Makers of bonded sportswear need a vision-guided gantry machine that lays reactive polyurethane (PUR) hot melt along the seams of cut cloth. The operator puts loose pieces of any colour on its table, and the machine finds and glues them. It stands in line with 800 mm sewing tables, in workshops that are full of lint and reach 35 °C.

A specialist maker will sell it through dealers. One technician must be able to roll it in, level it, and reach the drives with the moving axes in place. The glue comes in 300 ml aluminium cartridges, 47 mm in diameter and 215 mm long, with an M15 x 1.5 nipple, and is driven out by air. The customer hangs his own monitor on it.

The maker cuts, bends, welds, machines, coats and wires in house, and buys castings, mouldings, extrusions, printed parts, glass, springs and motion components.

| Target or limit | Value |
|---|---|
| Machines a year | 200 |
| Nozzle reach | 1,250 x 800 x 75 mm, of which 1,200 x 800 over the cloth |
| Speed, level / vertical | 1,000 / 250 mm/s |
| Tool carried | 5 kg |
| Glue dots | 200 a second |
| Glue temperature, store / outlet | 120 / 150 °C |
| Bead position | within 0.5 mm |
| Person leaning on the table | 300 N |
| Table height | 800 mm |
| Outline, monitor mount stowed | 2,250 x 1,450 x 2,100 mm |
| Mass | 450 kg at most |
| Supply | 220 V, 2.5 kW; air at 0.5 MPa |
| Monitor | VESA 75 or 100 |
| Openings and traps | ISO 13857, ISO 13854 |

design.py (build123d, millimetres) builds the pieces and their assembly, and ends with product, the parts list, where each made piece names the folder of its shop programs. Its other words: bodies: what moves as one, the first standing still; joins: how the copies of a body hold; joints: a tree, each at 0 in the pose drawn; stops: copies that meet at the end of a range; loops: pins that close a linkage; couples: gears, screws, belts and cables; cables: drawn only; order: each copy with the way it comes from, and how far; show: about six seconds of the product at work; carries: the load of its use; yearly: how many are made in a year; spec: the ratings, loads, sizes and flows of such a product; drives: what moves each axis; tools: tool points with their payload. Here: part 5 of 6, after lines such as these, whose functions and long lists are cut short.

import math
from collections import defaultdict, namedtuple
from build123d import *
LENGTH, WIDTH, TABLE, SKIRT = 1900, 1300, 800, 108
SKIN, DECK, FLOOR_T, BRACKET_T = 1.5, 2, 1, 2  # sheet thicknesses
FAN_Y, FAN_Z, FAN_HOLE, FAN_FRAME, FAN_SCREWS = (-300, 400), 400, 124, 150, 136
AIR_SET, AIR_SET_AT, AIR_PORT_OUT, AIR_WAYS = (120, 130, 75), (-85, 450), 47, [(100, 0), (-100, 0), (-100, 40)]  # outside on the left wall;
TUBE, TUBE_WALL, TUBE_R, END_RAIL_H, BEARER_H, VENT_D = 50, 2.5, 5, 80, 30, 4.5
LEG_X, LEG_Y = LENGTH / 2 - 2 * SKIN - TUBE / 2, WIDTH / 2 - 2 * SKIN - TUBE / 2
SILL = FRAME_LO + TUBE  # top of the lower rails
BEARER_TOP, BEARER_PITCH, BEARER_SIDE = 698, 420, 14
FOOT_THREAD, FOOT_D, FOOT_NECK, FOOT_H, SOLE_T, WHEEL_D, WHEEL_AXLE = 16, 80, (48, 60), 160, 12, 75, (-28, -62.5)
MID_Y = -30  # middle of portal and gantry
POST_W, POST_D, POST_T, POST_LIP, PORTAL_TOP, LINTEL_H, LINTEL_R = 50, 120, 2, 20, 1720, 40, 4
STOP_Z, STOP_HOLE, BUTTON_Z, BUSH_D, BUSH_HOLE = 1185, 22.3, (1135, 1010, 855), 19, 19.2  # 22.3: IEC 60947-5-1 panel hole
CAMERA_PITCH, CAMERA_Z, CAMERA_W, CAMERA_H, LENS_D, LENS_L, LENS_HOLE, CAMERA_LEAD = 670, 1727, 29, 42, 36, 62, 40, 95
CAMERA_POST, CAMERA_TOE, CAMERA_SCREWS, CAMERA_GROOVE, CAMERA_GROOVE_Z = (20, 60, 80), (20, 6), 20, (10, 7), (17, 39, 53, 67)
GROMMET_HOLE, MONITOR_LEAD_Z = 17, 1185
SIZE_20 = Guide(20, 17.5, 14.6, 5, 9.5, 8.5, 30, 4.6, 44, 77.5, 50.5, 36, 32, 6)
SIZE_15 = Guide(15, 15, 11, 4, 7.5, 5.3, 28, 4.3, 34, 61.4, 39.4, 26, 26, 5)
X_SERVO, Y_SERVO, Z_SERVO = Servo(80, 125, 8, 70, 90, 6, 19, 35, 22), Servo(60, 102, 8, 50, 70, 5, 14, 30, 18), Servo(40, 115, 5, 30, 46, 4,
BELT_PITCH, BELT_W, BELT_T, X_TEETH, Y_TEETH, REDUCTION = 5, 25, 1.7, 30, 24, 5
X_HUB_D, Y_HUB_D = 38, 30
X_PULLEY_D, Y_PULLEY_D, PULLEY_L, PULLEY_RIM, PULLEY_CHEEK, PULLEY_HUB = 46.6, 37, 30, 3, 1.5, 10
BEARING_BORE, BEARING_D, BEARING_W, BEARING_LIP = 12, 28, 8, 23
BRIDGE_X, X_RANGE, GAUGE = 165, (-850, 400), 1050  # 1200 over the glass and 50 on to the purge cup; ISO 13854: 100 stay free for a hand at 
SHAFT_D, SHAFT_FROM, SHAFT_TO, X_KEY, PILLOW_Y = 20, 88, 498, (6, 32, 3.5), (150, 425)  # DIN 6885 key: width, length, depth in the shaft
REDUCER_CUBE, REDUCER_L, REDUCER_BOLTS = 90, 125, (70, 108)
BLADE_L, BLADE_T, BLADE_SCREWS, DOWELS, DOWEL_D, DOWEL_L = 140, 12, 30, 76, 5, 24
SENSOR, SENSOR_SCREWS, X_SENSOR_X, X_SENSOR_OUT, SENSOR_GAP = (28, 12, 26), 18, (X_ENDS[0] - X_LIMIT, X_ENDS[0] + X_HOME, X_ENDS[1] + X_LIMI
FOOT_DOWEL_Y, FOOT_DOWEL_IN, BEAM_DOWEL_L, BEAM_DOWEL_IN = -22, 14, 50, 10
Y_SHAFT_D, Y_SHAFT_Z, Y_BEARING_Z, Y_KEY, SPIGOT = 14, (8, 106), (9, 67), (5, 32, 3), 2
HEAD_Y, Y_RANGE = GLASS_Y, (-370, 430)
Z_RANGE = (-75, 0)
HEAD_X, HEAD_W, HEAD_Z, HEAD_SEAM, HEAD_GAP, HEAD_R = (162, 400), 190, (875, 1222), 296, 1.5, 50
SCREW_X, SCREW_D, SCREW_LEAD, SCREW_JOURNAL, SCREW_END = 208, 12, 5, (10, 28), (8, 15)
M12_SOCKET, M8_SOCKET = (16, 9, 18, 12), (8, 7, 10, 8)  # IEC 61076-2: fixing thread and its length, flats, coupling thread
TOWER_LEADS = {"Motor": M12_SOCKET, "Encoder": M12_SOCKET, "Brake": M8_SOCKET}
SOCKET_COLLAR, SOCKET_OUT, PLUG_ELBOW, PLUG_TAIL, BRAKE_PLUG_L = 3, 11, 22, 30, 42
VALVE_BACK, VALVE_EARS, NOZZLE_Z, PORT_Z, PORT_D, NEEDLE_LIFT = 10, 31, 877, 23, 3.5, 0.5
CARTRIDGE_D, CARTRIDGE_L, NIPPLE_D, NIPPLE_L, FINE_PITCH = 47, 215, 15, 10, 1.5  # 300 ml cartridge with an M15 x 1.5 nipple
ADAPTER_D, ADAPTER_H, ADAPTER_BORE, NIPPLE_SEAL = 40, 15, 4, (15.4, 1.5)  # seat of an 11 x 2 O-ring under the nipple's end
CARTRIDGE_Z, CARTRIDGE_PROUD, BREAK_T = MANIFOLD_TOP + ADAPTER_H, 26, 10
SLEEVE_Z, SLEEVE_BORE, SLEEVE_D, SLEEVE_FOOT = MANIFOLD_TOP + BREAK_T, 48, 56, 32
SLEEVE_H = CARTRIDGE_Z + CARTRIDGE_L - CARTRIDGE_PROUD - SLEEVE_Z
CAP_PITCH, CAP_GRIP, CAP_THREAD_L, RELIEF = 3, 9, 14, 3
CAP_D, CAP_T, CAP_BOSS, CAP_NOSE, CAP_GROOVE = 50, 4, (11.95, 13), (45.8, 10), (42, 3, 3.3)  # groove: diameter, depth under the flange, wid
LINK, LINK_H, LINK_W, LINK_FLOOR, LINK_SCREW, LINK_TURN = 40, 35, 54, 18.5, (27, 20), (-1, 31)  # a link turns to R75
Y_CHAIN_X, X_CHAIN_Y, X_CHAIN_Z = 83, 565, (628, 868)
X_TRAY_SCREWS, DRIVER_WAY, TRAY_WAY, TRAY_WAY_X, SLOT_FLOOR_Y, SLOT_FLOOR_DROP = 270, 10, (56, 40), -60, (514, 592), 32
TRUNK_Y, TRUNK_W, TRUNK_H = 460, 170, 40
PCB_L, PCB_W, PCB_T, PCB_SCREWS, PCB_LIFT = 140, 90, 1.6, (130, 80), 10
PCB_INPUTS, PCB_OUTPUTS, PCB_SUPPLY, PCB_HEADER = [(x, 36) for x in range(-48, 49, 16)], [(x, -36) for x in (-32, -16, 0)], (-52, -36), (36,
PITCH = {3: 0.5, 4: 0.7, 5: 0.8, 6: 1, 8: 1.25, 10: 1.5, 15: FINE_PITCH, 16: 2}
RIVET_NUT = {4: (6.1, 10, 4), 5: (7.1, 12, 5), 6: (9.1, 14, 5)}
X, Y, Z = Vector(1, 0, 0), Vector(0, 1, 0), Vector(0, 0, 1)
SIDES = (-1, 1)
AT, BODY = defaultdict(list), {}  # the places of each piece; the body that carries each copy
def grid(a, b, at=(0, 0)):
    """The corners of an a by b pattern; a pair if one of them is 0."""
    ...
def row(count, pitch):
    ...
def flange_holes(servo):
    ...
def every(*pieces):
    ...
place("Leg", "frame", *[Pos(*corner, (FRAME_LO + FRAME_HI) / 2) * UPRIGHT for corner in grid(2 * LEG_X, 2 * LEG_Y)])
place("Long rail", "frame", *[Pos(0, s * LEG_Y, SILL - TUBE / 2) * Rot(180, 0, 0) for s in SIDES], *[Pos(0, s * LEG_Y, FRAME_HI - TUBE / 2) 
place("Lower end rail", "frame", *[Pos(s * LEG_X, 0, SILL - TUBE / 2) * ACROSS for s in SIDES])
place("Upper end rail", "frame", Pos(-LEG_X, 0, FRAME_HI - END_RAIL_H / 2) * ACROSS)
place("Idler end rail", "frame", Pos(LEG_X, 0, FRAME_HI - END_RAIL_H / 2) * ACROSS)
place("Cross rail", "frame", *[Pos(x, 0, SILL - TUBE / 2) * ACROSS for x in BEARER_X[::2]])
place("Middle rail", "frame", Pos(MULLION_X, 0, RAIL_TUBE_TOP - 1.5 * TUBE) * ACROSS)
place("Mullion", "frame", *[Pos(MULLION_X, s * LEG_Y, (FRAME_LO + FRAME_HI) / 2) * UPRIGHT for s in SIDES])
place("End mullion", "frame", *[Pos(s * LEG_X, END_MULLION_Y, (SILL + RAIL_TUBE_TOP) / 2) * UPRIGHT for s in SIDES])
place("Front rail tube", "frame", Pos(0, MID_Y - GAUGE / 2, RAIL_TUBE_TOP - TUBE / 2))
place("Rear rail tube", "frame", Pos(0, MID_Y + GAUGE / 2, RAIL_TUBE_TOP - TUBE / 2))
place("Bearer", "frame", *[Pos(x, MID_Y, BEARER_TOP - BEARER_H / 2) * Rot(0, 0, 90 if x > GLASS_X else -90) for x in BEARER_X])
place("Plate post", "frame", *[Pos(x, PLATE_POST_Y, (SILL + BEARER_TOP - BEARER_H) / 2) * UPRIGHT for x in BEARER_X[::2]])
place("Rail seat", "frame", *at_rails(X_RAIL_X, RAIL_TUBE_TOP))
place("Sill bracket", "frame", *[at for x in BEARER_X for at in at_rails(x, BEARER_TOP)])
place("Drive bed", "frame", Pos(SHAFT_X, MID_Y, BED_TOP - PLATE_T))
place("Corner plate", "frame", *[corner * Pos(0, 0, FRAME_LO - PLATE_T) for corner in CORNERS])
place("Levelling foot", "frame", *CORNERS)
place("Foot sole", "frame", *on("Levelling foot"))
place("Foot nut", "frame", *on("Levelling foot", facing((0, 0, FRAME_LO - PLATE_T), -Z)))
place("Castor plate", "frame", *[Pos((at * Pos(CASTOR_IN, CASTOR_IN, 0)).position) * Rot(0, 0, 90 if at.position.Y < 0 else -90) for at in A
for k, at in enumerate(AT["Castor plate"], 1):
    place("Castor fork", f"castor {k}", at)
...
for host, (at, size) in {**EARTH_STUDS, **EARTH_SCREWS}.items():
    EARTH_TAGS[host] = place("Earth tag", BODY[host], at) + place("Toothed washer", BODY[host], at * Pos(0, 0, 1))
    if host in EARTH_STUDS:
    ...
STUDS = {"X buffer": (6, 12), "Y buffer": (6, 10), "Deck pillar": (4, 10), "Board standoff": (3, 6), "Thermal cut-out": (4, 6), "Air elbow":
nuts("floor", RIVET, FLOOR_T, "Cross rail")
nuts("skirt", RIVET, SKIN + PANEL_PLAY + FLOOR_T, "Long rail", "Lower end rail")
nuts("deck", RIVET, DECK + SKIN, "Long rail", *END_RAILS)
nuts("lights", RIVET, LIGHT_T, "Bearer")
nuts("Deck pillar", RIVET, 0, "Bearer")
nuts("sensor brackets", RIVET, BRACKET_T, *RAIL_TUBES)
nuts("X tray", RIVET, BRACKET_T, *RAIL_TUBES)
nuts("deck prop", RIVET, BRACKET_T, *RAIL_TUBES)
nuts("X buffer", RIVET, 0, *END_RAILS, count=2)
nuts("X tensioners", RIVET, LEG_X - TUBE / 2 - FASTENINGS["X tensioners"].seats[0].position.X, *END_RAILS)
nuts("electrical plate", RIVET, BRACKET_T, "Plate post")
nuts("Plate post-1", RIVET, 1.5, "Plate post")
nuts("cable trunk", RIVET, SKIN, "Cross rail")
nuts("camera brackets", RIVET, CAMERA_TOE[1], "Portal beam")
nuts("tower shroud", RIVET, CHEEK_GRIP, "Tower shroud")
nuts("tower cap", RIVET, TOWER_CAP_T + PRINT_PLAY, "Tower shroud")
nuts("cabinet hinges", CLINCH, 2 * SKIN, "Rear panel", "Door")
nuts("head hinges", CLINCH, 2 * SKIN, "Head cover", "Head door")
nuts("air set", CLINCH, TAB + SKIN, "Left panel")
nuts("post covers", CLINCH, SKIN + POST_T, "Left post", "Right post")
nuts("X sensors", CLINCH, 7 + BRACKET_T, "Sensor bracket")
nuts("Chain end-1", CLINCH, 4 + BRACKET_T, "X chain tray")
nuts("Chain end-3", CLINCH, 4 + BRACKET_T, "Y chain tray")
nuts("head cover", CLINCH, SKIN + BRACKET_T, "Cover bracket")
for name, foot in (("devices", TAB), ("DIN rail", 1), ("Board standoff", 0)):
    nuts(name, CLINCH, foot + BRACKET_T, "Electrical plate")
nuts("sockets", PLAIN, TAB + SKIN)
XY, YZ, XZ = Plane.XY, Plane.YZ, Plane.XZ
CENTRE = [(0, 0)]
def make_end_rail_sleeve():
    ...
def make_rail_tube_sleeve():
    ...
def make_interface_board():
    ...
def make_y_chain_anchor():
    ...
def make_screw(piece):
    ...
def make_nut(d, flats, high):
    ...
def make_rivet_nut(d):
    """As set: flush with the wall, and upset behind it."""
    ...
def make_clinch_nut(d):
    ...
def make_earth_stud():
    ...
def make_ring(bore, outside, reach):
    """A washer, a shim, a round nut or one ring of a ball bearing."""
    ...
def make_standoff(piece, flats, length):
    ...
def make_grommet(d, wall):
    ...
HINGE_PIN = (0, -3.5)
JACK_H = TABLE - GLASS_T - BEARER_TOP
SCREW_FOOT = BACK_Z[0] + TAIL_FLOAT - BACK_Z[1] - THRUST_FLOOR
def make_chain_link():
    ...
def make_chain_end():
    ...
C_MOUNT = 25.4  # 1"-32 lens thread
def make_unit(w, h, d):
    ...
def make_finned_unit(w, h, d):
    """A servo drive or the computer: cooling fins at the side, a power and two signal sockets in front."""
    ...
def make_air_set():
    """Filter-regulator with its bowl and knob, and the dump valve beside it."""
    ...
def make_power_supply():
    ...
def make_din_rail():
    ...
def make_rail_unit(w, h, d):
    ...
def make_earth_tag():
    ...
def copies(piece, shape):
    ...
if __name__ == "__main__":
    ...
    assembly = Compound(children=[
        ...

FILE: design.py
        *copies("Y drive", make_finned_unit(*DEVICES["Y drive"][2:])),  # Y drive
        *copies("Z drive", make_finned_unit(*DEVICES["Z drive"][2:])),  # Z drive
        *copies("Computer", make_finned_unit(*DEVICES["Computer"][2:])),  # Computer
        *copies("Air set", make_air_set()),  # Air set
        *copies("Wall grommet", make_grommet(GROMMET_HOLE, SKIN)),  # Wall grommet
        *copies("Mains filter", make_unit(*DEVICES["Mains filter"][2:])),  # Mains filter
        *copies("Solid state relay", make_unit(*RELAY)),  # Solid state relay
        *copies("Power supply", make_power_supply()),  # Power supply
        *copies("DIN rail", make_din_rail()),  # DIN rail
        *copies("Terminal row", make_rail_unit(*RAIL_UNITS["Terminal row"][1:])),  # Terminal row
        *copies("Signal terminals", make_rail_unit(*RAIL_UNITS["Signal terminals"][1:])),  # Signal terminals
        *copies("Contactor", make_rail_unit(*RAIL_UNITS["Contactor"][1:])),  # Contactor
        *copies("Safety relay", make_rail_unit(*RAIL_UNITS["Safety relay"][1:])),  # Safety relay
        *copies("Temperature controller", make_rail_unit(*RAIL_UNITS["Temperature controller"][1:])),  # Temperature controller
        *copies("Interface board", make_interface_board()),  # Interface board
        *copies("Board standoff", make_standoff("Board standoff", 5.5, PCB_LIFT)),  # Board standoff
        *copies("Chain end", make_chain_end()),  # Chain end
        *copies("Chain link", make_chain_link()),  # Chain link
        *copies("Y chain anchor", make_y_chain_anchor()),  # Y chain anchor
        *copies("End rail sleeve", make_end_rail_sleeve()),  # End rail sleeve
        *copies("Washer M10", make_ring(10.5, 20, (0, 2))),  # Washer M10
        *copies("Washer M6", make_ring(6.4, 12, (0, 1.6))),  # Washer M6
        *copies("Nut M6", make_nut(6, 10, 5.2)),  # Nut M6
        *copies("Rail tube sleeve", make_rail_tube_sleeve()),  # Rail tube sleeve
        *copies("Earth tag", make_earth_tag()),  # Earth tag
        *copies("Toothed washer", make_ring(4.3, 8, (0, 0.5))),  # Toothed washer
        *copies("Earth stud", make_earth_stud()),  # Earth stud
        *copies("Nut M4", make_nut(4, 7, 3.2)),  # Nut M4
        *copies("Rivet nut M4", make_rivet_nut(4)),  # Rivet nut M4
        *copies("Rivet nut M6", make_rivet_nut(6)),  # Rivet nut M6
        *copies("Rivet nut M5", make_rivet_nut(5)),  # Rivet nut M5
        *copies("Clinch nut M3", make_clinch_nut(3)),  # Clinch nut M3
        *copies("Clinch nut M4", make_clinch_nut(4)),  # Clinch nut M4
        *copies("Nut M3", make_nut(3, 5.5, 2.4)),  # Nut M3
        *copies("Bolt M8x12", make_screw("Bolt M8x12")),  # Bolt M8x12
        *copies("Bolt M10x40", make_screw("Bolt M10x40")),  # Bolt M10x40
        *copies("Button screw M3x5", make_screw("Button screw M3x5")),  # Button screw M3x5
        *copies("Button screw M3x6", make_screw("Button screw M3x6")),  # Button screw M3x6
        *copies("Button screw M3x8", make_screw("Button screw M3x8")),  # Button screw M3x8
        *copies("Button screw M4x6", make_screw("Button screw M4x6")),  # Button screw M4x6
        *copies("Button screw M4x8", make_screw("Button screw M4x8")),  # Button screw M4x8
        *copies("Button screw M4x10", make_screw("Button screw M4x10")),  # Button screw M4x10
        *copies("Button screw M4x12", make_screw("Button screw M4x12")),  # Button screw M4x12
        *copies("Button screw M4x16", make_screw("Button screw M4x16")),  # Button screw M4x16
        *copies("Button screw M4x20", make_screw("Button screw M4x20")),  # Button screw M4x20
        *copies("Cap screw M3x12", make_screw("Cap screw M3x12")),  # Cap screw M3x12
        *copies("Cap screw M3x25", make_screw("Cap screw M3x25")),  # Cap screw M3x25
        *copies("Cap screw M4x10", make_screw("Cap screw M4x10")),  # Cap screw M4x10
        *copies("Cap screw M4x12", make_screw("Cap screw M4x12")),  # Cap screw M4x12
        *copies("Cap screw M4x16", make_screw("Cap screw M4x16")),  # Cap screw M4x16
        *copies("Cap screw M4x20", make_screw("Cap screw M4x20")),  # Cap screw M4x20
        *copies("Cap screw M4x45", make_screw("Cap screw M4x45")),  # Cap screw M4x45
        *copies("Cap screw M4x60", make_screw("Cap screw M4x60")),  # Cap screw M4x60
        *copies("Cap screw M4x65", make_screw("Cap screw M4x65")),  # Cap screw M4x65
        *copies("Cap screw M5x12", make_screw("Cap screw M5x12")),  # Cap screw M5x12
        *copies("Cap screw M5x16", make_screw("Cap screw M5x16")),  # Cap screw M5x16
        *copies("Cap screw M5x20", make_screw("Cap screw M5x20")),  # Cap screw M5x20
        *copies("Cap screw M5x25", make_screw("Cap screw M5x25")),  # Cap screw M5x25
        *copies("Cap screw M5x40", make_screw("Cap screw M5x40")),  # Cap screw M5x40
        *copies("Cap screw M5x90", make_screw("Cap screw M5x90")),  # Cap screw M5x90
        *copies("Cap screw M5x100", make_screw("Cap screw M5x100")),  # Cap screw M5x100
        *copies("Cap screw M6x16", make_screw("Cap screw M6x16")),  # Cap screw M6x16
        *copies("Cap screw M6x20", make_screw("Cap screw M6x20")),  # Cap screw M6x20
        *copies("Cap screw M6x25", make_screw("Cap screw M6x25")),  # Cap screw M6x25
        *copies("Cap screw M6x50", make_screw("Cap screw M6x50")),  # Cap screw M6x50
        *copies("Cap screw M6x55", make_screw("Cap screw M6x55")),  # Cap screw M6x55
        *copies("Cap screw M6x65", make_screw("Cap screw M6x65")),  # Cap screw M6x65
        *copies("Cap screw M6x90", make_screw("Cap screw M6x90")),  # Cap screw M6x90
        *copies("Cap screw M8x12", make_screw("Cap screw M8x12")),  # Cap screw M8x12
        *copies("Cap screw M8x90", make_screw("Cap screw M8x90")),  # Cap screw M8x90
        *copies("Set screw M5x6", make_screw("Set screw M5x6")),  # Set screw M5x6
        *copies("Set screw M6x6", make_screw("Set screw M6x6")),  # Set screw M6x6
    ])

# ---------------------------------------------------------------- pieces made and bought

S235, DC01, GALVANISED, C45, ALU = "mild steel S235", "steel DC01", "galvanised steel DX51D", "steel C45", "aluminium 6061-T6"
WHITE, SILVER, BLACK, BRIGHT, ZINC, DARK, GREY = "#eceeed paint", "aluminium", "#17181a paint", "bright steel", "zinc steel", "black plastic", "grey plastic"
FRAME_PIECES = ["Leg", "Long rail", "Lower end rail", "Upper end rail", "Idler end rail", "Cross rail", "Middle rail", "Mullion", "End mullion", "Front rail tube", "Rear rail tube",
                "Bearer", "Plate post", "Rail seat", "Drive bed", "Corner plate", "End rail sleeve", "Rail tube sleeve", "Sill bracket"]
PIECES = {}


def made(material, finish, *names):
    PIECES.update({name: {"folder": name.lower().replace(" ", "_"), "material": material, "finish": finish} for name in names})


def bought(title, material, parts):
    """One unit as sold: the finish and grams of each of its parts."""
    PIECES.update({name: {"bought": title, "material": material, "finish": finish, "grams": grams} for name, (finish, grams) in parts.items()})


def xyz(vector):
    return [round(c, 3) for c in vector]


def thread(piece, d, reach, at=CENTRE, plane=XY, male=False, pitch=None):
    ends = [[xyz(plane.from_local_coords((*p, w))) for w in reach] for p in at]
    PIECES[piece].setdefault("threads", []).extend({"male": male, "d": d, "pitch": pitch or PITCH[d], "from": a, "to": b} for a, b in ends)


made(S235, WHITE, *FRAME_PIECES, "Post plate", "Portal beam", "Deck stiffener")
made(DC01, WHITE, "Front panel", "Rear panel", "Left panel", "Right panel", "Switch box", "Door stop", "Door", "Front deck", "Front sill", "Rear sill", "Rear deck", "Slot floor", "Back strip",
     "Left deck", "Right deck", "Left post", "Right post", "Post cover", "Beam cap", "Y chain tray", "Head cover", "Head cover side", "Head door", "Door lid")
made(S235, BLACK, "Y chain anchor")
made(GALVANISED, ZINC, "Floor", "Electrical plate", "Cable trunk", "X chain tray", "Tray wall", "Sensor bracket", "Cover bracket", "Deck prop")
made(C45, "blackened steel", "Cross shaft", "X idler pin", "Y idler pin", "Y shaft", "Blade")
made(ALU, SILVER, "Camera bracket", "Bearing riser", "Idler block", "X idler", "Y idler", "Idler spacer", *CARRIAGES, "Belt jaw", "Bridge foot", "Foot plate", "Idler fork",
     "Back plate", "Head plate", "Thrust block", "Z motor mount", "Z plate", "Nut bracket", "Manifold", "Heater sleeve", "Air cap", "X striker", "Sensor flag")
made(ALU, BLACK, "Saddle", "Packer", "Front end block", "Rear end block", "Coupling housing", "X chain anchor", "Carriage plate", "Carriage roof", "Belt block", "Y stop", "End cover")
made("aluminium 6063-T6", SILVER, "Bridge beam")
made("silicone-glass laminate", "#e6e1d2 plastic", "Insulator", "Heat break")
made("phenolic laminate", "brown plastic", "Cap ring")
made("PTFE", "white plastic", "Cartridge adapter")
made("stainless steel 304", "stainless steel", "Heat guard", "Guard floor")
made("aluminium 6063-T6", "#8f918d paint", "Tower shroud")
made(ALU, "#8f918d paint", "Tower cheek")
made("PA12", DARK, "Tower cap")
made("FR4", "green plastic", "Interface board")

PIECES.update({name: {"bought": title, "finish": ZINC} for name, title in SCREW_PIECES.items()})
PIECES.update({name: {"bought": title} for name, title in {
    "Foot nut": "ISO4035 M16", "Nut M8": "ISO4032 M8", "Nut M6": "ISO4032 M6", "Nut M5": "ISO4032 M5", "Nut M4": "ISO4032 M4", "Nut M3": "ISO4032 M3",
    "Clinch nut M3": "CLINCH M3", "Clinch nut M4": "CLINCH M4", "Earth stud": "STUD M4x10", "Washer M10": "ISO7089 M10", "Washer M6": "ISO7089 M6", "Dowel": f"ISO2338 {DOWEL_D}x{DOWEL_L}",
    "Foot dowel": f"ISO2338 {DOWEL_D}x{DOWEL_L}", "Beam dowel": f"ISO2338 {DOWEL_D}x{BEAM_DOWEL_L}",
    "Bearing outer ring": "BEARING 6001", "Bearing inner ring": "BEARING 6001", "Tail bearing outer ring": "BEARING 608", "Tail bearing inner ring": "BEARING 608"}.items()})
bought("ORING 42x2.5", "rubber FKM", {"Cap seal": ("black rubber", 1.3)})
for d in RIVET_NUT:
    bought(f"steel rivet nut M{d}, knurled, with a flush head, grip 1.5 to 3", "steel", {f"Rivet nut M{d}": (ZINC, d - 3)})
    PIECES[f"Rivet nut M{d}"]["set"] = True
    thread(f"Rivet nut M{d}", d, RIVET_NUT[d][:0:-1])
bought("clip-on edge trim with a steel core, 13 x 5, for 2 mm sheet", "PVC", {"Slot trim": (DARK, 110)})
bought("ORING 11x2", "rubber FKM", {"Nipple seal": ("black rubber", 0.2)})
bought("ORING 9.5x1.5", "rubber FKM", {"Stem seal": ("black rubber", 0.1)})
bought("ORING 5x1.5", "rubber FKM", {"Port seal": ("black rubber", 0.1)})
bought("angular contact ball bearing 7000, 10 x 26 x 8", "bearing steel", {"Thrust bearing outer ring": (BRIGHT, 14), "Thrust bearing inner ring": (BRIGHT, 5)})
bought("bearing lock nut M10 x 1", "steel", {"Bearing lock nut": ("blackened steel", 6)})
bought("shaft circlip DIN 471 12 x 1, groove 11.5 x 1.1", "spring steel", {"Circlip": ("blackened steel", 0.5)})
bought("shim ring 12 x 17 x 1", "steel", {"Shim ring": (BRIGHT, 1)})
bought("shim washers 4.3 x 16, stacked to suit, 2 thick", "steel", {"Skirt shim": (ZINC, 3)})
bought("feather key DIN 6885 form A, 6 x 6 x 32", C45, {"X key": (BRIGHT, 9)})
bought("feather key DIN 6885 form A, 5 x 5 x 32", C45, {"Y key": (BRIGHT, 6)})
bought("steel pillar M4 x 100 with a 10 mm stud", "steel", {"Deck pillar": (ZINC, 43)})
bought("brass board pillar M3 x 10 with a 6 mm stud", "brass", {"Board standoff": ("brass", 2)})
bought("rubber buffer 25 x 25, stud M6 x 12", "rubber", {"X buffer": ("black rubber", 20)})
bought("polyurethane buffer 20 x 25, 85 Shore A, 250 N/mm, stud M6 x 10", "TPU", {"Y buffer": ("black rubber", 16)})
bought("rubber grommet for a 17 mm hole, 17 x 13, 2 mm panel", "rubber", {"Grommet": ("black rubber", 1)})
bought("rubber grommet for a 17 mm hole, 17 x 13, 1.5 mm panel", "rubber", {"Wall grommet": ("black rubber", 1), "Hood grommet": ("black rubber", 1)})
bought("rubber grommet for a 25 mm hole, 25 x 21, 2.5 mm panel", "rubber", {"Post grommet": ("black rubber", 2)})
bought("rubber sleeve grommet for a 25 mm hole, 12.5 mm grip", "rubber", {"Post foot bush": ("black rubber", 4)})
bought("rubber sleeve grommet for a 25 mm hole, 12 mm grip", "rubber", {"Post head bush": ("black rubber", 4)})
bought("oval rubber grommet for a 56 x 40 hole, 2 mm panel", "rubber", {"Tray grommet": ("black rubber", 3)})
bought("levelling foot M16 x 100, chromed steel bell 80, rubber pad, 800 kg", "steel", {"Levelling foot": ("chrome", 620), "Foot sole": ("black rubber", 60)})
bought("swivel castor, top plate 76 x 76, 75 x 25 nylon, 150 kg", "steel", {"Castor plate": (BLACK, 160), "Castor fork": (BLACK, 200), "Castor wheel": (DARK, 110)})
bought("butt hinge 45 x 60 x 1.5, stainless steel, 2 screws a leaf", "stainless steel 304", {"Hinge leaf": ("stainless steel", 24), "Hinge flap": ("stainless steel", 18)})
bought("cam lock 19 x 16, cranked cam 42, with detent", "zinc", {"Lock barrel": ("chrome", 18), "Lock nut": (ZINC, 3), "Lock plug": ("chrome", 16), "Lock cam": (ZINC, 14)})
bought("magnetic catch 38 x 12, 3 kg", "PA6", {"Door catch": (DARK, 16)})
bought("mushroom knob 25 with an M4 bush", "bakelite", {"Door knob": (DARK, 9)})
bought("toughened frosted glass 1260 x 880 x 10", "glass", {"Glass": ("#dfeae2 plastic", 27700)})
bought("self-adhesive silicone strip 8 x 2, 4290 long", "silicone", {"Glass strip": ("#cfd6d1 silicone", 80)})
bought("levelling screw M8 x 125 with a nylon-faced pad", "steel", {"Jack pad": (ZINC, 55)})
bought("LED backlight panel 1250 x 370, 24 V 36 W", "acrylic", {"Light panel": ("white plastic", 2600)})
bought("silicone purge cup 40 x 30", "silicone", {"Purge cup": ("white plastic", 9)})
bought("profile rail size 20, 1620 long", "steel", {"X rail": (BRIGHT, 3560)})
bought("profile rail size 15, 1000 long", "steel", {"Y rail": (BRIGHT, 1450)})
bought("profile rail size 15, 206 long", "steel", {"Z rail": (BRIGHT, 300)})
bought("ball guide block size 20, with wiper seals", "steel", {"X block": (BRIGHT, 300)})
bought("ball guide block size 15, with wiper seals", "steel", {"Y block": (BRIGHT, 180), "Z block": (BRIGHT, 180)})
bought("AC servo motor 220 V 750 W, 2.4 N m, 3000 rpm, 17-bit encoder", "aluminium", {"X motor": (SILVER, 1850), "X encoder": (DARK, 150), "X rotor": (BRIGHT, 800)})
bought("AC servo motor 220 V 400 W, 1.27 N m, 3000 rpm, 17-bit encoder", "aluminium", {"Y motor": (SILVER, 850), "Y encoder": (DARK, 90), "Y rotor": (BRIGHT, 360)})
bought("AC servo motor 220 V 100 W, 0.32 N m, 3000 rpm, 17-bit encoder, 24 V brake", "aluminium", {"Z motor": (SILVER, 480), "Z encoder": (DARK, 50), "Z rotor": (BRIGHT, 150)})
bought("right-angle planetary reducer 5:1, size 90, through shaft 20, clamp-hub input", "steel", {"X reducer": (BLACK, 3100), "X reducer output": (BRIGHT, 900), "X reducer input": (BRIGHT, 700)})
bought("planetary reducer 5:1, size 60, clamp-hub input", "steel", {"Y reducer": (SILVER, 620), "Y reducer output": (BRIGHT, 200), "Y reducer input": (BRIGHT, 130)})
bought("clamp-hub bellows coupling 40 x 60, bores 20 and 20, 30 N m", "aluminium", {"X coupling": (SILVER, 140)})
bought("backlash-free clamp-hub jaw coupling 40 x 50, 64 Shore D, bores 12 and 14, 26 N m rated, 52 peak", "aluminium", {"Y coupling": (SILVER, 130)})  # the drive's peak is 17 N m
bought("clamp-hub bellows coupling 20 x 30, bores 8 and 8, 2 N m", "aluminium", {"Z coupling": (SILVER, 19)})
bought("timing pulley HTD 5M, 30 teeth, 25 mm belt, bore 20, keyway", "aluminium", {"X pulley": (SILVER, 125)})
bought("timing pulley HTD 5M, 24 teeth, 25 mm belt, bore 14, keyway", "aluminium", {"Y pulley": (SILVER, 80)})
bought("timing belt HTD 5M x 25, steel cord, 3500 long", "rubber", {"X belt": ("black rubber", 400)})

bought("timing belt HTD 5M x 25, steel cord, 2440 long", "rubber", {"Y belt": ("#4b4f55 rubber", 280)})
bought("cast bearing unit UCP204 for a 20 mm shaft", "cast iron", {"Pillow block": ("green paint", 590), "Pillow insert": (BRIGHT, 72)})
bought("ball screw and nut 12 x 5, thread 206 long, 6 kN", "bearing steel", {"Ball screw": (BRIGHT, 200), "Ball nut": (BRIGHT, 137)})
bought("cable chain 25 x 38 inside, pitch 40, R75, with end brackets", "PA6", {"Chain link": (DARK, 24), "Chain end": (DARK, 24)})
bought("inductive proximity sensor 24 V, NPN, factor 1: 4 mm range on aluminium as on steel", "PBT", {"Travel sensor": (DARK, 15)})
VALVE = "pneumatic hot-melt jet valve with air cylinder, return spring and 24 V solenoid, 200 Hz"
bought(VALVE, "stainless steel 304", {"Valve body": ("stainless steel", 210), "Nozzle": ("stainless steel", 12), "Stroke adjuster": ("stainless steel", 45), "Valve needle": (BRIGHT, 10)})
bought(VALVE, "PPS-GF40", {"Piston housing": ("#b9a06a plastic", 45), "Valve solenoid": (DARK, 70)})
bought("PUR hot-melt cartridge 300 ml, aluminium, M15 x 1.5 nipple", "aluminium", {"Glue cartridge": (SILVER, 50)})
bought("push-in elbow M5, 6 mm tube, nickel-plated brass, FKM seals", "brass", {"Air elbow": ("nickel", 12)})
bought("flanged cartridge heater 6.5 x 60, 230 V 200 W, with type K thermocouple", "stainless steel 304", {"Heater": ("stainless steel", 14)})
bought("clamp-on mica band heater 56 x 100, 230 V 200 W, with type K thermocouple", "stainless steel 304", {"Band heater": ("stainless steel", 210)})
bought("silicone foam insulating sleeve 60 x 74, 144 long, 200 C", "silicone", {"Sleeve jacket": ("#a8442c silicone", 55)})
bought("panel socket for two miniature type K thermocouple plugs, 220 C", "PPS-GF40", {"Thermocouple socket": ("green plastic", 14)})
bought(f"ISO2338 {DOWEL_D}x{DOWEL_L}", "stainless steel 304", {"Manifold dowel": ("stainless steel", 4)})
bought("two conical washers DIN 6796 5.3 x 11, in series", "steel", {"Conical washers": ("blackened steel", 1.5)})
bought("bimetal thermal cut-out 170 C, 250 V 10 A, M4 stud, potted with insulated leads", "ceramic", {"Thermal cut-out": ("white plastic", 8)})
bought("precision air regulator 0.02 to 0.7 MPa with bracket and gauge 48", "aluminium",
       {"Regulator": (SILVER, 170), "Regulator knob": (DARK, 15), "Gauge": ("#e4e4e0 paint", 60), "Gauge hand": (DARK, 1)})
bought("junction box 70 x 74 x 40 with terminals and sockets, 250 V, and two type K couplers", "ABS V0", {"Junction box": (GREY, 140)})
bought("panel socket M12, S-coded, 3 poles and earth, 630 V 12 A, M16 x 1.5, with lead", "brass", {"Motor socket": ("nickel", 18)})
bought("panel socket M12, A-coded, 8 poles, screened, M16 x 1.5, with lead", "brass", {"Encoder socket": ("nickel", 18)})
bought("gland lock nut M16 x 1.5, 19 across flats", "brass", {"Socket nut": ("nickel", 3)})
bought("panel socket M8, 3 poles, 60 V 4 A, M8 x 0.5, with lead and nut", "brass", {"Brake socket": ("nickel", 6), "Brake socket nut": ("nickel", 1)})
bought("angled plug M12, S-coded, 3 poles and earth, 630 V 12 A, moulded on its lead", "TPU", {"Motor plug": (DARK, 14)})
bought("angled plug M12, A-coded, 8 poles, screened, moulded on its lead", "TPU", {"Encoder plug": (DARK, 14)})
bought("straight plug M8, 3 poles, 60 V 4 A, metal shell", "brass", {"Brake plug": ("nickel", 14)})
bought("push-in air tee block with fixing ears, three ports for 6 mm tube, 1 MPa", "aluminium", {"Air tee": (SILVER, 65)})
bought("finger-safe ceramic terminal block with plugs, 10-way, 250 V", "ceramic", {"Slide terminals": ("white plastic", 45)})
bought("industrial camera 29 x 29 x 42, 20 MP, GigE with PoE, C-mount", "aluminium", {"Camera": (SILVER, 90)})
bought("C-mount lens 10 mm", "aluminium", {"Lens": (BLACK, 110)})
ARM_PARTS = {"Arm mount": (BLACK, 280), "Lower arm": (BLACK, 360), "Elbow knuckle": (BLACK, 160), "Upper arm": (BLACK, 330), "Parallel link": (BLACK, 70),
             "Wrist knuckle": (BLACK, 230), "Tilt knuckle": (BLACK, 110), "Monitor plate": (BLACK, 340), "Plate rivet": (ZINC, 4)}
bought("gas-spring monitor arm with wall mount and friction joints, lift, swivel and tilt, VESA 75 and 100", "aluminium", ARM_PARTS)
bought("VGA plug with screw terminals and hood, wired on once the lead is pulled through", "PVC", {"Video plug": (DARK, 25)})
bought("rewirable IEC C13 plug, wired on once the lead is pulled through", "PVC", {"Monitor power plug": (DARK, 25)})
bought("latching emergency stop switch, 40 mm mushroom, 22 mm hole, two NC contacts 24 V", "PA6",
       {"Stop button body": (DARK, 14), "Stop button head": ("#b3131f plastic", 14), "Stop button nut": (GREY, 4), "Stop button contacts": (GREY, 28)})
bought("panel push button 19 mm, 1 NO, 24 V, with nut", "stainless steel 304", {"Push button": ("stainless steel", 22), "Push button nut": ("nickel", 3)})
bought("main isolator switch 250 V 32 A, 2-pole, red knob with detent on a yellow plate 64 x 64", "PA6",
       {"Main switch plate": ("#d9a91c plastic", 20), "Main switch body": (DARK, 170), "Main switch knob": ("#b3131f plastic", 16)})
bought("earth-leakage circuit breaker 2-pole 16 A 30 mA, panel mount", "PA6", {"Breaker": (DARK, 220)})
bought("mains inlet IEC 60320 C20, 250 V 16 A", "PA6", {"Mains inlet": (DARK, 20)})
bought("mains outlet IEC 60320 C19, 250 V 16 A", "PA6", {"Mains outlet": (DARK, 25)})
bought("panel data socket, D size (USB or RJ45)", "zinc", {"Data socket": ("#55575a paint", 25)})
bought("bulkhead push-in fitting 8 mm, M16 x 1, with nut", "brass", {"Air inlet": ("nickel", 30), "Air inlet nut": ("nickel", 4)})
bought("filter fan 120 mm, 24 V 5 W, with louvred frame 150", "ABS V0", {"Filter fan": ("#c9cbc8 plastic", 380)})
bought("servo drive 220 V 750 W, 5.5 A, 17 A peak", "aluminium", {"X drive": (DARK, 1400)})
bought("servo drive 220 V 400 W, 2.8 A, 10 A peak", "aluminium", {"Y drive": (DARK, 950)})
bought("servo drive 220 V 100 W, 1.6 A, 5.8 A peak", "aluminium", {"Z drive": (DARK, 800)})
bought("fanless industrial computer 24 V 60 W, with motion card and two PoE ports", "aluminium", {"Computer": (SILVER, 3800)})
bought("air filter-regulator with 24 V dump valve, 1 MPa", "aluminium", {"Air set": (GREY, 650)})
bought("mains filter 250 V 16 A", "steel", {"Mains filter": (ZINC, 320)})
bought("solid state relay 230 V 10 A, 24 V input", "PBT", {"Solid state relay": (DARK, 70)})
bought("enclosed power supply 24 V 200 W, 8.8 A, 215 x 115 x 30, with fixing ears", "aluminium", {"Power supply": (SILVER, 760)})
bought("DIN rail TH 35-7.5, 290 long", "steel", {"DIN rail": (ZINC, 100)})
bought("clip-on terminal blocks 2.5 mm2, 250 V, row of 35: 5 with fuses, 5 live, 9 neutral, 16 earth", "PA6 V0", {"Terminal row": (GREY, 360)})
bought("clip-on two-level terminal blocks 1.5 mm2 for 24 V and signals, row of 12, 24 ways", "PA6 V0", {"Signal terminals": (GREY, 150)})
bought("clip-on contactor 18 A, coil 24 V", "PA6 V0", {"Contactor": (GREY, 480)})
bought("clip-on safety relay, two channels, 24 V, two instant contacts and two delayed by 0.2 s", "PA6 V0", {"Safety relay": ("yellow plastic", 190)})
bought("clip-on temperature controller, thermocouple input, 24 V", "PC V0", {"Temperature controller": (DARK, 130)})
bought("ring terminal M4 of the earth wire", "copper", {"Earth tag": ("tin", 1)})
bought("toothed lock washer DIN 6798 A 4.3", "spring steel", {"Toothed washer": (ZINC, 0.1)})
for belt in ("X belt", "Y belt", "Circlip"):
    PIECES[belt]["flexible"] = True

for piece, (d, length) in STUDS.items():
    thread(piece, d, (0, -length), male=True)
thread("Deck pillar", 4, (TABLE - DECK - BEARER_TOP, TABLE - DECK - BEARER_TOP - 10))
thread("Board standoff", 3, (PCB_LIFT, PCB_LIFT - 6))
thread("Levelling foot", FOOT_THREAD, (FOOT_NECK[1], FOOT_H), male=True)
thread("Jack pad", 8, (-BEARER_H - 12, JACK_H - 8), male=True)
for piece, d, pitch, length, nut in (("Lock barrel", BUSH_D, 1, 16, "Lock nut"), ("Push button", BUSH_D, 1, 18, "Push button nut"), ("Air inlet", 16, 1, 16, "Air inlet nut")):
    thread(piece, d, (0, -length), male=True, pitch=pitch)
    thread(nut, d, (0, 3), pitch=pitch)
for lead, (fixing, length, _, coupling) in TOWER_LEADS.items():
    thread(f"{lead} socket", fixing, (0, -length), male=True, pitch=0.5 if lead == "Brake" else FINE_PITCH)
    thread(f"{lead} socket", coupling, (SOCKET_COLLAR, SOCKET_OUT), male=True, pitch=1)
    thread(f"{lead} plug", coupling, (SOCKET_COLLAR, SOCKET_OUT + 1), pitch=1)
thread("Socket nut", M12_SOCKET[0], (0, 3), pitch=FINE_PITCH)
thread("Brake socket nut", M8_SOCKET[0], (0, 3), pitch=0.5)
thread("Stop button body", 22, (-0.5, -18), male=True, pitch=1.5)
thread("Stop button nut", 22, (-POST_T, -POST_T - 6), pitch=1.5)
thread("Main switch body", 4, (-SKIN, -13), grid(48, 48))
thread("Filter fan", 4, (0, 10), grid(FAN_SCREWS, FAN_SCREWS))
thread("Door catch", 3, (0, 8), grid(0, 28, (-11, 0)))
thread("Door knob", 4, (0, 9))
thread("Camera", 3, (-CAMERA_W / 2, 6.5 - CAMERA_W / 2), grid(CAMERA_SCREWS, 0, (0, CAMERA_H / 2)), YZ)
thread("Camera", C_MOUNT, (0, 6), pitch=C_MOUNT / 32)
thread("Lens", C_MOUNT, (0, 4), male=True, pitch=C_MOUNT / 32)
for piece, guide in (("X block", SIZE_20), ("Y block", SIZE_15), ("Z block", SIZE_15)):
    thread(piece, guide.screw, (guide.top, guide.top - guide.deep - 1), grid(guide.along, guide.across))
thread("X reducer", X_SERVO.screw, (REDUCER_L, REDUCER_L - 15), flange_holes(X_SERVO), YZ)
for piece, bore, hub, key in (("X pulley", SHAFT_D, X_HUB_D, X_KEY), ("Y pulley", Y_SHAFT_D, Y_HUB_D, Y_KEY)):
    thread(piece, 5, (hub / 2, bore / 2 - key[2] + key[0]), [(0, -(PULLEY_L + PULLEY_HUB) / 2)], YZ)
thread("Pillow insert", 6, (14, SHAFT_D / 2), [(0, -17)], YZ)
thread("Ball screw", SCREW_D, (SCREW_FOOT, -6), male=True, pitch=SCREW_LEAD)
thread("Ball nut", SCREW_D, (-10, 30), pitch=SCREW_LEAD)
thread("Ball screw", SCREW_JOURNAL[0], (2 * BEARING_W - 2, SCREW_JOURNAL[1]), male=True, pitch=1)
thread("Bearing lock nut", SCREW_JOURNAL[0], (0, 8), pitch=1)
thread("Glue cartridge", NIPPLE_D, (0, -NIPPLE_L), male=True)
thread("Cartridge adapter", NIPPLE_D, (ADAPTER_H, ADAPTER_H - NIPPLE_L - NIPPLE_SEAL[1] + RELIEF))
thread("Cap ring", SLEEVE_D, [up - CAP_T - CARTRIDGE_PROUD - CAP_GRIP for up in (0, CAP_THREAD_L)], pitch=CAP_PITCH)
thread("Heater sleeve", SLEEVE_D, (SLEEVE_H, SLEEVE_H - CAP_THREAD_L), male=True, pitch=CAP_PITCH)

# ---------------------------------------------------------------- joins

JOINS = list(NUT_JOINS)

def where(copy):
    piece, _, number = copy.rpartition("-")
    return AT[piece][int(number) - 1]


def nearest(copy, *pieces):
    return sorted(every(*pieces), key=lambda other: (where(other).position - where(copy).position).length)


def join(kind, piece, count, *others):
    """Joins each copy of a piece to the nearest copies of the others on its own body."""
    for copy in every(piece):
        JOINS.extend([[copy, other, kind] for other in nearest(copy, *others) if BODY[other] == BODY[copy]][:count])


# MIG fillet welds
for piece in ("Long rail", "Lower end rail", *END_RAILS):
    join("weld", piece, 2, "Leg")
for piece in ("Cross rail", "Mullion"):
    join("weld", piece, 2, "Long rail")
for piece in RAIL_TUBES:
    join("weld", piece, 3, "Middle rail", *END_RAILS)
for piece, count in (("Bearer", 2), ("Drive bed", 2), ("Rail seat", 1), ("Rail tube sleeve", 1)):
    join("weld", piece, count, *RAIL_TUBES)
join("weld", "End rail sleeve", 1, *END_RAILS)
join("weld", "Middle rail", 2, "Mullion")
join("weld", "End mullion", 2, "Lower end rail", *END_RAILS)
join("weld", "Plate post", 2, "Cross rail", "Bearer")
join("weld", "Sill bracket", 1, "Bearer")
join("weld", "Corner plate", 1, "Leg")
# TIG seams, dressed flush before the powder coat
join("weld", "Switch box", 1, "Front panel")
join("weld", "Post plate", 1, "Left post", "Right post")
join("weld", "Beam cap", 1, "Portal beam")
join("weld", "Head cover side", 1, "Head cover")
join("weld", "Door lid", 1, "Head door")
join("weld", "Guard floor", 1, "Heat guard")
# Spot and stitch welds
join("weld", "Deck stiffener", 1, "Rear deck")
join("weld", "Slot floor", 1, "Deck stiffener")
join("weld", "Tray wall", 1, "X chain tray")
join("weld", "Door stop", 1, "Rear panel")

join("press", "Bearing outer ring", 1, "X idler", "Y idler", "Rear end block")
join("press", "Bearing inner ring", 1, "X idler pin", "Y idler pin", "Y shaft")
join("press", "Tail bearing outer ring", 1, "Carriage roof")
# These are push fits: the motor mount's spigot and the lock nut hold the thrust rings, and the screw's tail floats in its ring
join("press", "Thrust bearing outer ring", 1, "Thrust block")
for piece in ("Thrust bearing inner ring", "Tail bearing inner ring"):
    join("press", piece, 1, "Ball screw")
# 0.04 tight in reamed holes; the dowels are m6 in H7
join("press", "X idler pin", 1, "Idler block")
join("press", "Y idler pin", 1, "Idler fork")
join("press", "Dowel", 1, "Blade")
join("press", "Foot dowel", 1, "Bridge foot")
join("press", "Beam dowel", 1, "Bridge beam")
join("press", "Manifold dowel", 1, "Manifold")
join("clamp", "Band heater", 1, "Heater sleeve")
join("glue", "Sleeve jacket", 1, "Heater sleeve")  # silicone adhesive
join("clamp", "X coupling", 2, "Cross shaft", "X reducer output")
join("clamp", "Y coupling", 2, "Y shaft", "Y reducer output")
join("clamp", "Z coupling", 2, "Ball screw", "Z rotor")
for axis in "XY":
    join("clamp", f"{axis} reducer input", 1, f"{axis} rotor")
for piece in RAIL_UNITS:
    join("clamp", piece, 1, "DIN rail")
JOINS += [[trim, f"{deck}-1", "clamp"] for trim, deck in zip(every("Slot trim"), SLOT_DECKS)]
join("rests", "Glass", 8, "Jack pad")
join("glue", "Glass strip", 1, "Glass")
join("rests", "Purge cup", 1, "Left deck")

# ---------------------------------------------------------------- joints

JOINTS = []


def joint(name, kind, carrier, copy, axis, at=(0, 0, 0), **more):
    """A joint that moves the body of that copy; its axis and place are in the copy's coordinates."""
    origin = (where(copy) * Pos(at)).position
    JOINTS.append({"name": name, "type": kind, "on": carrier, "moves": BODY[copy], "at": xyz(origin), "axis": xyz((where(copy) * Pos(Vector(at) + axis)).position - origin), **more})


joint("X", "slide", "frame", "Front carriage-1", X, range=X_RANGE)
joint("Y", "slide", "bridge", "Carriage roof-1", Y, range=Y_RANGE)
joint("Z", "slide", "head", "Ball nut-1", Z, range=Z_RANGE)
joint("needle", "slide", "slide", "Valve needle-1", Z, range=(0, NEEDLE_LIFT))
joint("cross shaft", "hinge", "frame", "X reducer output-1", Y)
joint("X rotor", "hinge", "frame", "X rotor-1", Z)
joint("Y shaft", "hinge", "bridge", "Y pulley-1", Z)
joint("Y rotor", "hinge", "bridge", "Y rotor-1", Z)
joint("Y idler", "hinge", "bridge", "Y idler-1", -Z)
joint("Z rotor", "hinge", "head", "Z rotor-1", Z)
for k, s in enumerate(SIDES, 1):
    joint(f"X idler {k}", "hinge", "frame", f"X idler-{k}", Z * -s)
    joint(f"door {k}", "hinge", "frame", f"Door-{k}", -Z, HINGE_PIN, range=(0, 180), after={f"lock {k}": 90}, holds_by=[f"Lock cam-{k}", "Door stop-1"])
    joint(f"lock {k}", "hinge", f"door {k}", f"Lock cam-{k}", Z, range=(0, 90), holds_by=[f"Lock barrel-{k}", f"Lock plug-{k}"])
    joint(f"stop {k}", "slide", "frame", f"Stop button head-{k}", -Z, range=(0, 5), holds_by=[f"Stop button body-{k}", f"Stop button head-{k}"])
for k in range(1, 5):
    joint(f"castor {k}", "hinge", "frame", f"Castor fork-{k}", Z)
    joint(f"wheel {k}", "hinge", f"castor {k}", f"Castor wheel-{k}", Z)
joint("head door", "hinge", "head", "Hinge flap-5", -Z, HINGE_PIN, range=(0, 158), holds_by=["Door catch-1", "Head door-1"])
joint("main switch", "hinge", "frame", "Main switch knob-1", -Z, range=(0, 90), holds_by=["Main switch body-1", "Main switch knob-1"])
SWUNG_OUT = {"arm elbow": -150}
joint("arm shoulder", "hinge", "frame", "Lower arm-1", Z, range=(-120, 11), holds_by=["Arm mount-1", "Lower arm-1"])
joint("arm elbow", "hinge", "lower arm", "Elbow knuckle-1", Z, range=(-200, 7), holds_by=["Lower arm-1", "Elbow knuckle-1"])
joint("arm lift", "hinge", "elbow knuckle", "Upper arm-1", -Y, range=(-62, 36), after=SWUNG_OUT, holds_by=["Elbow knuckle-1", "Upper arm-1"])
joint("arm link", "hinge", "elbow knuckle", "Parallel link-1", -Y)
joint("arm wrist", "hinge", "upper arm", "Wrist knuckle-1", Y)
joint("arm swivel", "hinge", "wrist knuckle", "Tilt knuckle-1", Z, range=(-33, 205), after=SWUNG_OUT, holds_by=["Wrist knuckle-1", "Tilt knuckle-1"])
joint("arm tilt", "hinge", "tilt knuckle", "Monitor plate-1", X, range=(-97, 32), holds_by=["Tilt knuckle-1", "Monitor plate-1"])
LOOPS = [{"between": ["parallel link", "wrist knuckle"], "at": xyz((where("Wrist knuckle-1") * LINK_AT).position), "axis": xyz(where("Wrist knuckle-1").y_axis.direction)}]


def chain_bends(chain, travel=0):
    headings = chain_headings(chain, travel)
    return [b - a for a, b in zip(headings, headings[1:])]


for chain in (X_CHAIN, Y_CHAIN):
    links = LINKS[chain.axis]
    for (carrier, *_), (body, copy, _), bend in zip(links, links[1:-1], chain_bends(chain)):
        joint(body, "hinge", carrier, copy, -Y, range=[round(end - bend, 1) for end in LINK_TURN], limp=True)
    pin = links[-1][2]
    LOOPS.append({"between": [links[-2][0], chain.moved_by], "at": xyz(pin.position), "axis": xyz(pin.y_axis.direction)})

X_TURN, Y_TURN = 360 / (X_TEETH * BELT_PITCH), 360 / (Y_TEETH * BELT_PITCH)  # degrees of the pulley to a millimetre
COUPLES = [
    {"follows": "cross shaft", "drive": "X", "ratio": X_TURN, "between": ["X pulley-1", X_JAWS[0]], "belt": "X belt-1"},
    {"follows": "X rotor", "drive": "cross shaft", "ratio": REDUCTION, "between": ["X reducer input-1", "X reducer output-1"], "unit": True},
    *[{"follows": f"X idler {k}", "drive": "cross shaft", "between": [f"X idler-{k}", f"X pulley-{k}"], "belt": f"X belt-{k}"} for k in (1, 2)],
    {"follows": "Y shaft", "drive": "Y", "ratio": Y_TURN, "between": ["Y pulley-1", Y_JAW[0]], "belt": "Y belt-1"},
    {"follows": "Y rotor", "drive": "Y shaft", "ratio": REDUCTION, "between": ["Y reducer input-1", "Y reducer output-1"], "unit": True},
    {"follows": "Y idler", "drive": "Y shaft", "between": ["Y idler-1", "Y pulley-1"], "belt": "Y belt-1"},
    {"follows": "Z rotor", "drive": "Z", "ratio": -360 / SCREW_LEAD, "between": ["Ball screw-1", "Ball nut-1"], "unit": True},
]

# ---------------------------------------------------------------- show

SHOW, SHOW_STEP, SHOW_SPEED, WORKING_Z = [], 45, 900, -72
GARMENT = [(-150, -250), (-420, -250), (-560, 20), (-760, 130), (-760, 290), (190, 290), (190, 130), (-10, 20), (-150, -250)]  # the seam of one cut piece


def travel_along(points):
    """Moves X and Y through the points, the chains rolling with them."""
    for a, b in zip(points, points[1:]):
        steps = math.ceil(math.dist(a, b) / SHOW_STEP)
        for k in range(1, steps + 1):
            move = {}
            for chain, start, end in zip((X_CHAIN, Y_CHAIN), a, b):
                move[chain.axis] = round(start + (end - start) * k / steps, 2)
                bends = zip(LINKS[chain.axis][2:-2], chain_bends(chain, move[chain.axis])[1:], chain_bends(chain)[1:])
                move.update({body: round(now - drawn, 3) for (body, *_), now, drawn in bends})
            SHOW.append({"move": move, "seconds": round(math.dist(a, b) / steps / SHOW_SPEED, 3), "steady": True})


SHOW.append({"light": True, "seconds": 0.3})
travel_along([(0, 0), GARMENT[0]])
SHOW += [{"move": {"Z": WORKING_Z}, "seconds": 0.5}, {"move": {"needle": NEEDLE_LIFT}, "seconds": 0.1}]
travel_along(GARMENT)
SHOW += [{"move": {"needle": 0}, "seconds": 0.1}, {"move": {"Z": 0}, "seconds": 0.5}]
travel_along([GARMENT[-1], (0, 0)])

# ---------------------------------------------------------------- cables and hoses

CABLES, IN_TRUNK = [], []
BLUE, EARTH = "#2f4f7f plastic", "#9fb52a plastic"
RISER_X, UNDER_TABLE = (-665, 540), 638  # cables rise at the ends of the trunk, and cross under the table at this height


def cable(d, *route, finish="black rubber"):
    """A route is corner points, with a fourth number for a wide bend, and the names of the bodies that carry the points after them; a Location is passed along its x."""
    body, stations = "frame", []
    for item in route:
        if isinstance(item, str):
            body = item
        elif isinstance(item, Location):
            stations.append((body, item.position, item.x_axis.direction))
        elif not stations or Vector(item[:3]) != stations[-1][1]:
            stations.append((body, Vector(item[:3]), (*item, 3.2 * d)[3]))
    ways, through = [(b[1] - a[1]).normalized() for a, b in zip(stations, stations[1:])], []
    for (body, p, radius), a, b in zip(stations, ways[:1] + ways, ways + ways[-1:]):
        if isinstance(radius, Vector) or a.get_angle(b) < 5:
            through.append([body, xyz(p), xyz(radius if isinstance(radius, Vector) else b)])
        else:
            reach = radius * math.tan(math.radians(a.get_angle(b)) / 2)
            through += [[body, xyz(p - a * reach), xyz(a)], [body, xyz(p + b * reach), xyz(b)]]
    CABLES.append({"d": d, "finish": finish, "through": through})


def spot(copy, *at):
    return tuple((where(copy) * Pos(*at)).position)


def socket(copy, u=0, v=0):
    """A terminal on the front of a unit on the electrical plate."""
    piece = copy.rpartition("-")[0]
    depth = {**DEVICES, **RAIL_UNITS, "Solid state relay": RELAY, "Power supply": [16], "Interface board": [PCB_T + 9]}[piece][-1]
    return spot(copy, u, v, depth)


def jumper(d, a, b):
    out = max(a[1], b[1]) + 5 * d
    cable(d, a, (a[0], out, a[2]), (b[0], out, b[2]), b)


def into_trunk(start, x):
    """From a terminal down into the next free lane of the trunk, and along it to x."""
    layer, lane = divmod(len(IN_TRUNK), 13)
    y, z = TRUNK_Y + 9 * lane - 52, SILL + 9 * layer + 9
    IN_TRUNK.append(start)
    return [start, (start[0], y, start[2]), (start[0], y, z), (x, y, z)]


def trunked(d, a, b):
    route = into_trunk(a, b[0])
    cable(d, *route, (b[0], route[-1][1], b[2]), b)


def across(start, x, y, z=UNDER_TABLE):
    """From a terminal through the trunk, up at its nearer end, and across the cabinet to a point."""
    riser = RISER_X[x > 0] if RISER_X[0] + 20 < x or x < RISER_X[0] - 70 else x
    route = into_trunk(start, riser)
    return route + [(riser, route[-1][1], z), (riser, y, z), (x, y, z)]


def to_recess(d, start, end, **more):
    cable(d, *across(start, *end), **more)


def through_chain(chain, side, up=0):
    return [item for body, _, at in LINKS[chain.axis] for item in (body, at * Pos(LINK / 2, side, up))]


def to_bridge(start, side, up):
    y, z, x = X_CHAIN_Y + side, X_CHAIN_Z[0] + up, TRAY_WAY_X - up - 5
    corner = [(start[0], y, start[2])] if abs(start[0] - x) > 40 else []
    return [start, *corner, (x, y, start[2]), (x, y, z), *through_chain(X_CHAIN, side, up)]


# Where each cable lands; every core has a terminal of its own
MAINS = {name: socket("Terminal row-1", -u, 0) for name, u in zip(("earth", "feed", "outlet", "monitor", "contactors", "supply", "relay 1", "relay 2", "heater 1", "heater 2"), row(10, 19))}
LOW_VOLTS = {name: socket("Signal terminals-1", u, 12 * (-1) ** k) for k, (name, u) in enumerate(zip(
    ("supply", "safety relay", "controller 1", "controller 2", "fan 1", "fan 2", "light 1", "light 2", "Z sensor", "valve", "brake", "head cable"), row(12, 5)))}
SUPPLY = [socket("Power supply-1", 100, v) for v in row(4, 22)]
INPUTS, OUTPUTS = [[socket("Interface board-1", *p) for p in places] for places in (PCB_INPUTS, PCB_OUTPUTS)]

# Mains
BEHIND = -WIDTH / 2 + 140
for a, b in ((spot("Mains inlet-1", 0, 0, -28), spot("Main switch body-1", 15, -15, -51.5)), (spot("Main switch body-1", 15, 15, -51.5), spot("Breaker-1", -15, 0, -65))):
    cable(8, a, (a[0], BEHIND, a[2]), (b[0], BEHIND, b[2]), b)
to_recess(8, socket("Mains filter-1", 0, 25), spot("Breaker-1", 15, 0, -65))
to_recess(6, MAINS["outlet"], spot("Mains outlet-1", 0, 0, -28))
trunked(8, socket("Mains filter-1", -15, -25), MAINS["feed"])
jumper(6, MAINS["contactors"], socket("Contactor-1", 0, 20))
jumper(6, socket("Contactor-1", 0, -20), socket("Contactor-2", 0, -20))
jumper(6, socket("Contactor-2", 0, 20), socket("X drive-1", 8, 60))
for a, b in ("XY", "YZ"):
    jumper(6, socket(f"{a} drive-1", -5, 60), socket(f"{b} drive-1", 5, 60))
    jumper(5, socket(f"{a} drive-1", -5, 42), socket(f"{b} drive-1", 5, 42))
trunked(6, MAINS["supply"], SUPPLY[0])
for k in (1, 2):
    trunked(4, MAINS[f"relay {k}"], socket(f"Solid state relay-{k}", 14, 6))

# Protective earth, from the terminal row to every earth point
PE, TAG = MAINS["earth"], {host: spot(tag, 0, -20, 2.6) for host, (tag, *_) in EARTH_TAGS.items()}
x, y, z = TAG["Electrical plate-1"]
cable(3.5, PE, (PE[0], 305, PE[2]), (x, 305, z - 16), (x, y, z - 16), (x, y, z), finish=EARTH)
x, y, z = TAG["Plate post-1"]
cable(3.5, PE, (PE[0], 311, PE[2]), (PE[0], 311, z), (PE[0], y, z), (x, y, z), finish=EARTH)
x, y, z = TAG["Switch box-1"]
cable(3.5, *across(PE, x, y + 40, z - 25), (x, y, z - 25), (x, y, z), finish=EARTH)
for door in every("Door"):
    x, y, z = TAG[door]
    cable(3.5, *across(PE, x, y - 70, z + 40), (x, y - 70, z - 110, 30), BODY[door], (x, y, z - 110, 30), (x, y, z), finish=EARTH)
x, y, z = TAG["Bridge beam-1"]
cable(3.5, *to_bridge(PE, 0, -4), (x - 7, y, X_CHAIN_Z[1] + 4), (x - 7, y, z - 27), (x, y, z - 12), (x, y, z), finish=EARTH)
(x, y, z), (_, y0, z0), end = TAG["Carriage plate-1"], spot(HEAD_GROMMETS[1]), TAG["Head door-1"]
cable(3, "head", (HEAD_X[0], 12, z0 - 5), (176, 12, z0 - 5), (176, y0, z0 - 3), (255, y0, z0 - 3), (255, y, z0 - 3), (x, y, z - 20), (x, y, z), finish=EARTH)
cable(3, "head", (x, y, z), (x + 4, y, z - 16), (x + 4, y0 - 10, z - 16), (282, y0 - 10, z - 16), "head door", (282, y0 - 10, end[2]), end, finish=EARTH)
(x, y, z), start = TAG["Manifold-1"], spot("Slide terminals-1", -6, -6, SLIDE_TERMINALS[2])
cable(3, "slide", start, (382, *start[1:]), (382, y, z + 25), (x, y, z + 20), (x, y, z), finish="#9fb52a silicone")
(x, y, z), start = TAG["Heater sleeve-1"], spot("Slide terminals-1", -6, 0, SLIDE_TERMINALS[2])
cable(3, "slide", start, (x, *start[1:]), (x, start[1], z), (x, y, z), finish="#9fb52a silicone")
x, y, z = TAG["Left post-1"]
cable(3.5, *across(PE, -LEG_X - 7, y - 3), (-LEG_X - 7, y - 3, z - 70), (x, y, z - 25), (x, y, z), finish=EARTH)

# 24 V and signals in the cabinet
trunked(5, SUPPLY[1], LOW_VOLTS["supply"])
trunked(5, SUPPLY[2], socket("Safety relay-1", -5, -14))
trunked(5, socket("Safety relay-1", 5, -14), socket("Interface board-1", *PCB_SUPPLY))
trunked(3, socket("Safety relay-1", 0, 22), socket("Computer-1", 35, -50))
trunked(5, SUPPLY[3], socket("Computer-1", 50, -50))
jumper(5, socket("Computer-1", 50, 50), socket("Z drive-1", -5, 42))
jumper(6, socket("Computer-1", -50, -50), socket("Interface board-1", *PCB_HEADER))
jumper(4, LOW_VOLTS["safety relay"], socket("Safety relay-1", 0, 32))
for k in (1, 2):
    jumper(3, socket("Safety relay-1", 0, 12 * k - 12), socket(f"Contactor-{k}"))
    trunked(4, LOW_VOLTS[f"controller {k}"], socket(f"Temperature controller-{k}", 0, -25))
    jumper(3, socket(f"Temperature controller-{k}", 0, -6 * k), socket(f"Solid state relay-{k}", 0, -6))
for k, u in enumerate(row(4, 20), 1):
    to_recess(5, socket("Computer-1", u, 0), spot(f"Data socket-{k}", 0, 0, -26))
for k in (1, 2):
    fan, lamp = spot(f"Filter fan-{k}", -50, -50, -42), spot(f"Light panel-{k}", -560, 0, 0)
    cable(3, *across(LOW_VOLTS[f"fan {k}"], *fan))
    cable(5, *across(LOW_VOLTS[f"light {k}"], *lamp[:2]), lamp)


def through_wall(way, side, inside):
    """From that side of the air set, through its grommet, to a point so far inside the cabinet."""
    return [spot("Air set-1", *p) for p in ((side, way[1], AIR_PORT_OUT), (*way, AIR_PORT_OUT), (*way, -inside))]


AIR_IN, AIR_OUT, DUMP_LEAD = [through_wall(way, side, 90) for way, side in zip(AIR_WAYS, (AIR_SET[0] / 2, -AIR_SET[0] / 2, -AIR_SET[0] / 4 - 15))]
(x, y, _), end = AIR_IN[-1], spot("Air inlet-1", 0, 0, -16)
cable(8, *AIR_IN, (x, y, end[2]), (x, BEHIND, end[2]), (end[0], BEHIND, end[2]), end, finish=BLUE)
cable(4, *across(OUTPUTS[2], *DUMP_LEAD[-1]), *DUMP_LEAD[1::-1])

# X motor and sensors
for v, z in ((-50, X_SERVO.long - 30), (0, X_SERVO.long + 8)):
    end = spot("X motor-1", -X_SERVO.frame / 2 - 12, 0, z)
    cable(6, *across(socket("X drive-1", v / 8, v), end[0], end[1] + 50 - v / 5), (end[0], end[1] + 50 - v / 5, end[2]), end)
for start, sensor in zip(INPUTS, X_SENSORS):
    end = spot(sensor, SENSOR[0] / 2, 0, 4)
    cable(3, *across(start, end[0] + 14, end[1]), (end[0] + 14, *end[1:]), end)

# Portal
for k, s in enumerate(SIDES, 1):
    end, top = spot(f"Stop button contacts-{k}", -3 * s, 0, -47), spot(f"Camera-{k}", 0, 0, CAMERA_H + 16)
    cable(5, *across(socket("Safety relay-1", 5 * s, -30), end[0], MID_Y + 7), (end[0], MID_Y + 7, STOP_Z), end)
    x, lead, inside, crown = LEG_X + 3 * s, top[0] + CAMERA_LEAD, PORTAL_TOP - LINTEL_H / 2, top[2] + 55
    past_lens = [(x - 200, MID_Y + 30, inside), (lead + 200, MID_Y + 30, inside)] if s < 0 else []
    cable(5, *across(socket("Computer-1", 10 * s, 50), x, MID_Y), (x, MID_Y, inside), *past_lens, (lead, MID_Y, inside), (lead, MID_Y, crown, 46), (top[0], MID_Y, crown, 46), top, finish=BLUE)
for k, (x, y) in enumerate(((-6, 3), (6, 3), (8, -2)), 1):
    end = spot(f"Push button-{k}", 0, 0, -30)
    start = socket("Safety relay-1", 0, -22) if k == 1 else socket("Computer-1", 12 * k - 24, -50)
    cable(3, *across(start, x - LEG_X, MID_Y + y), (x - LEG_X, MID_Y + y, end[2]), end)
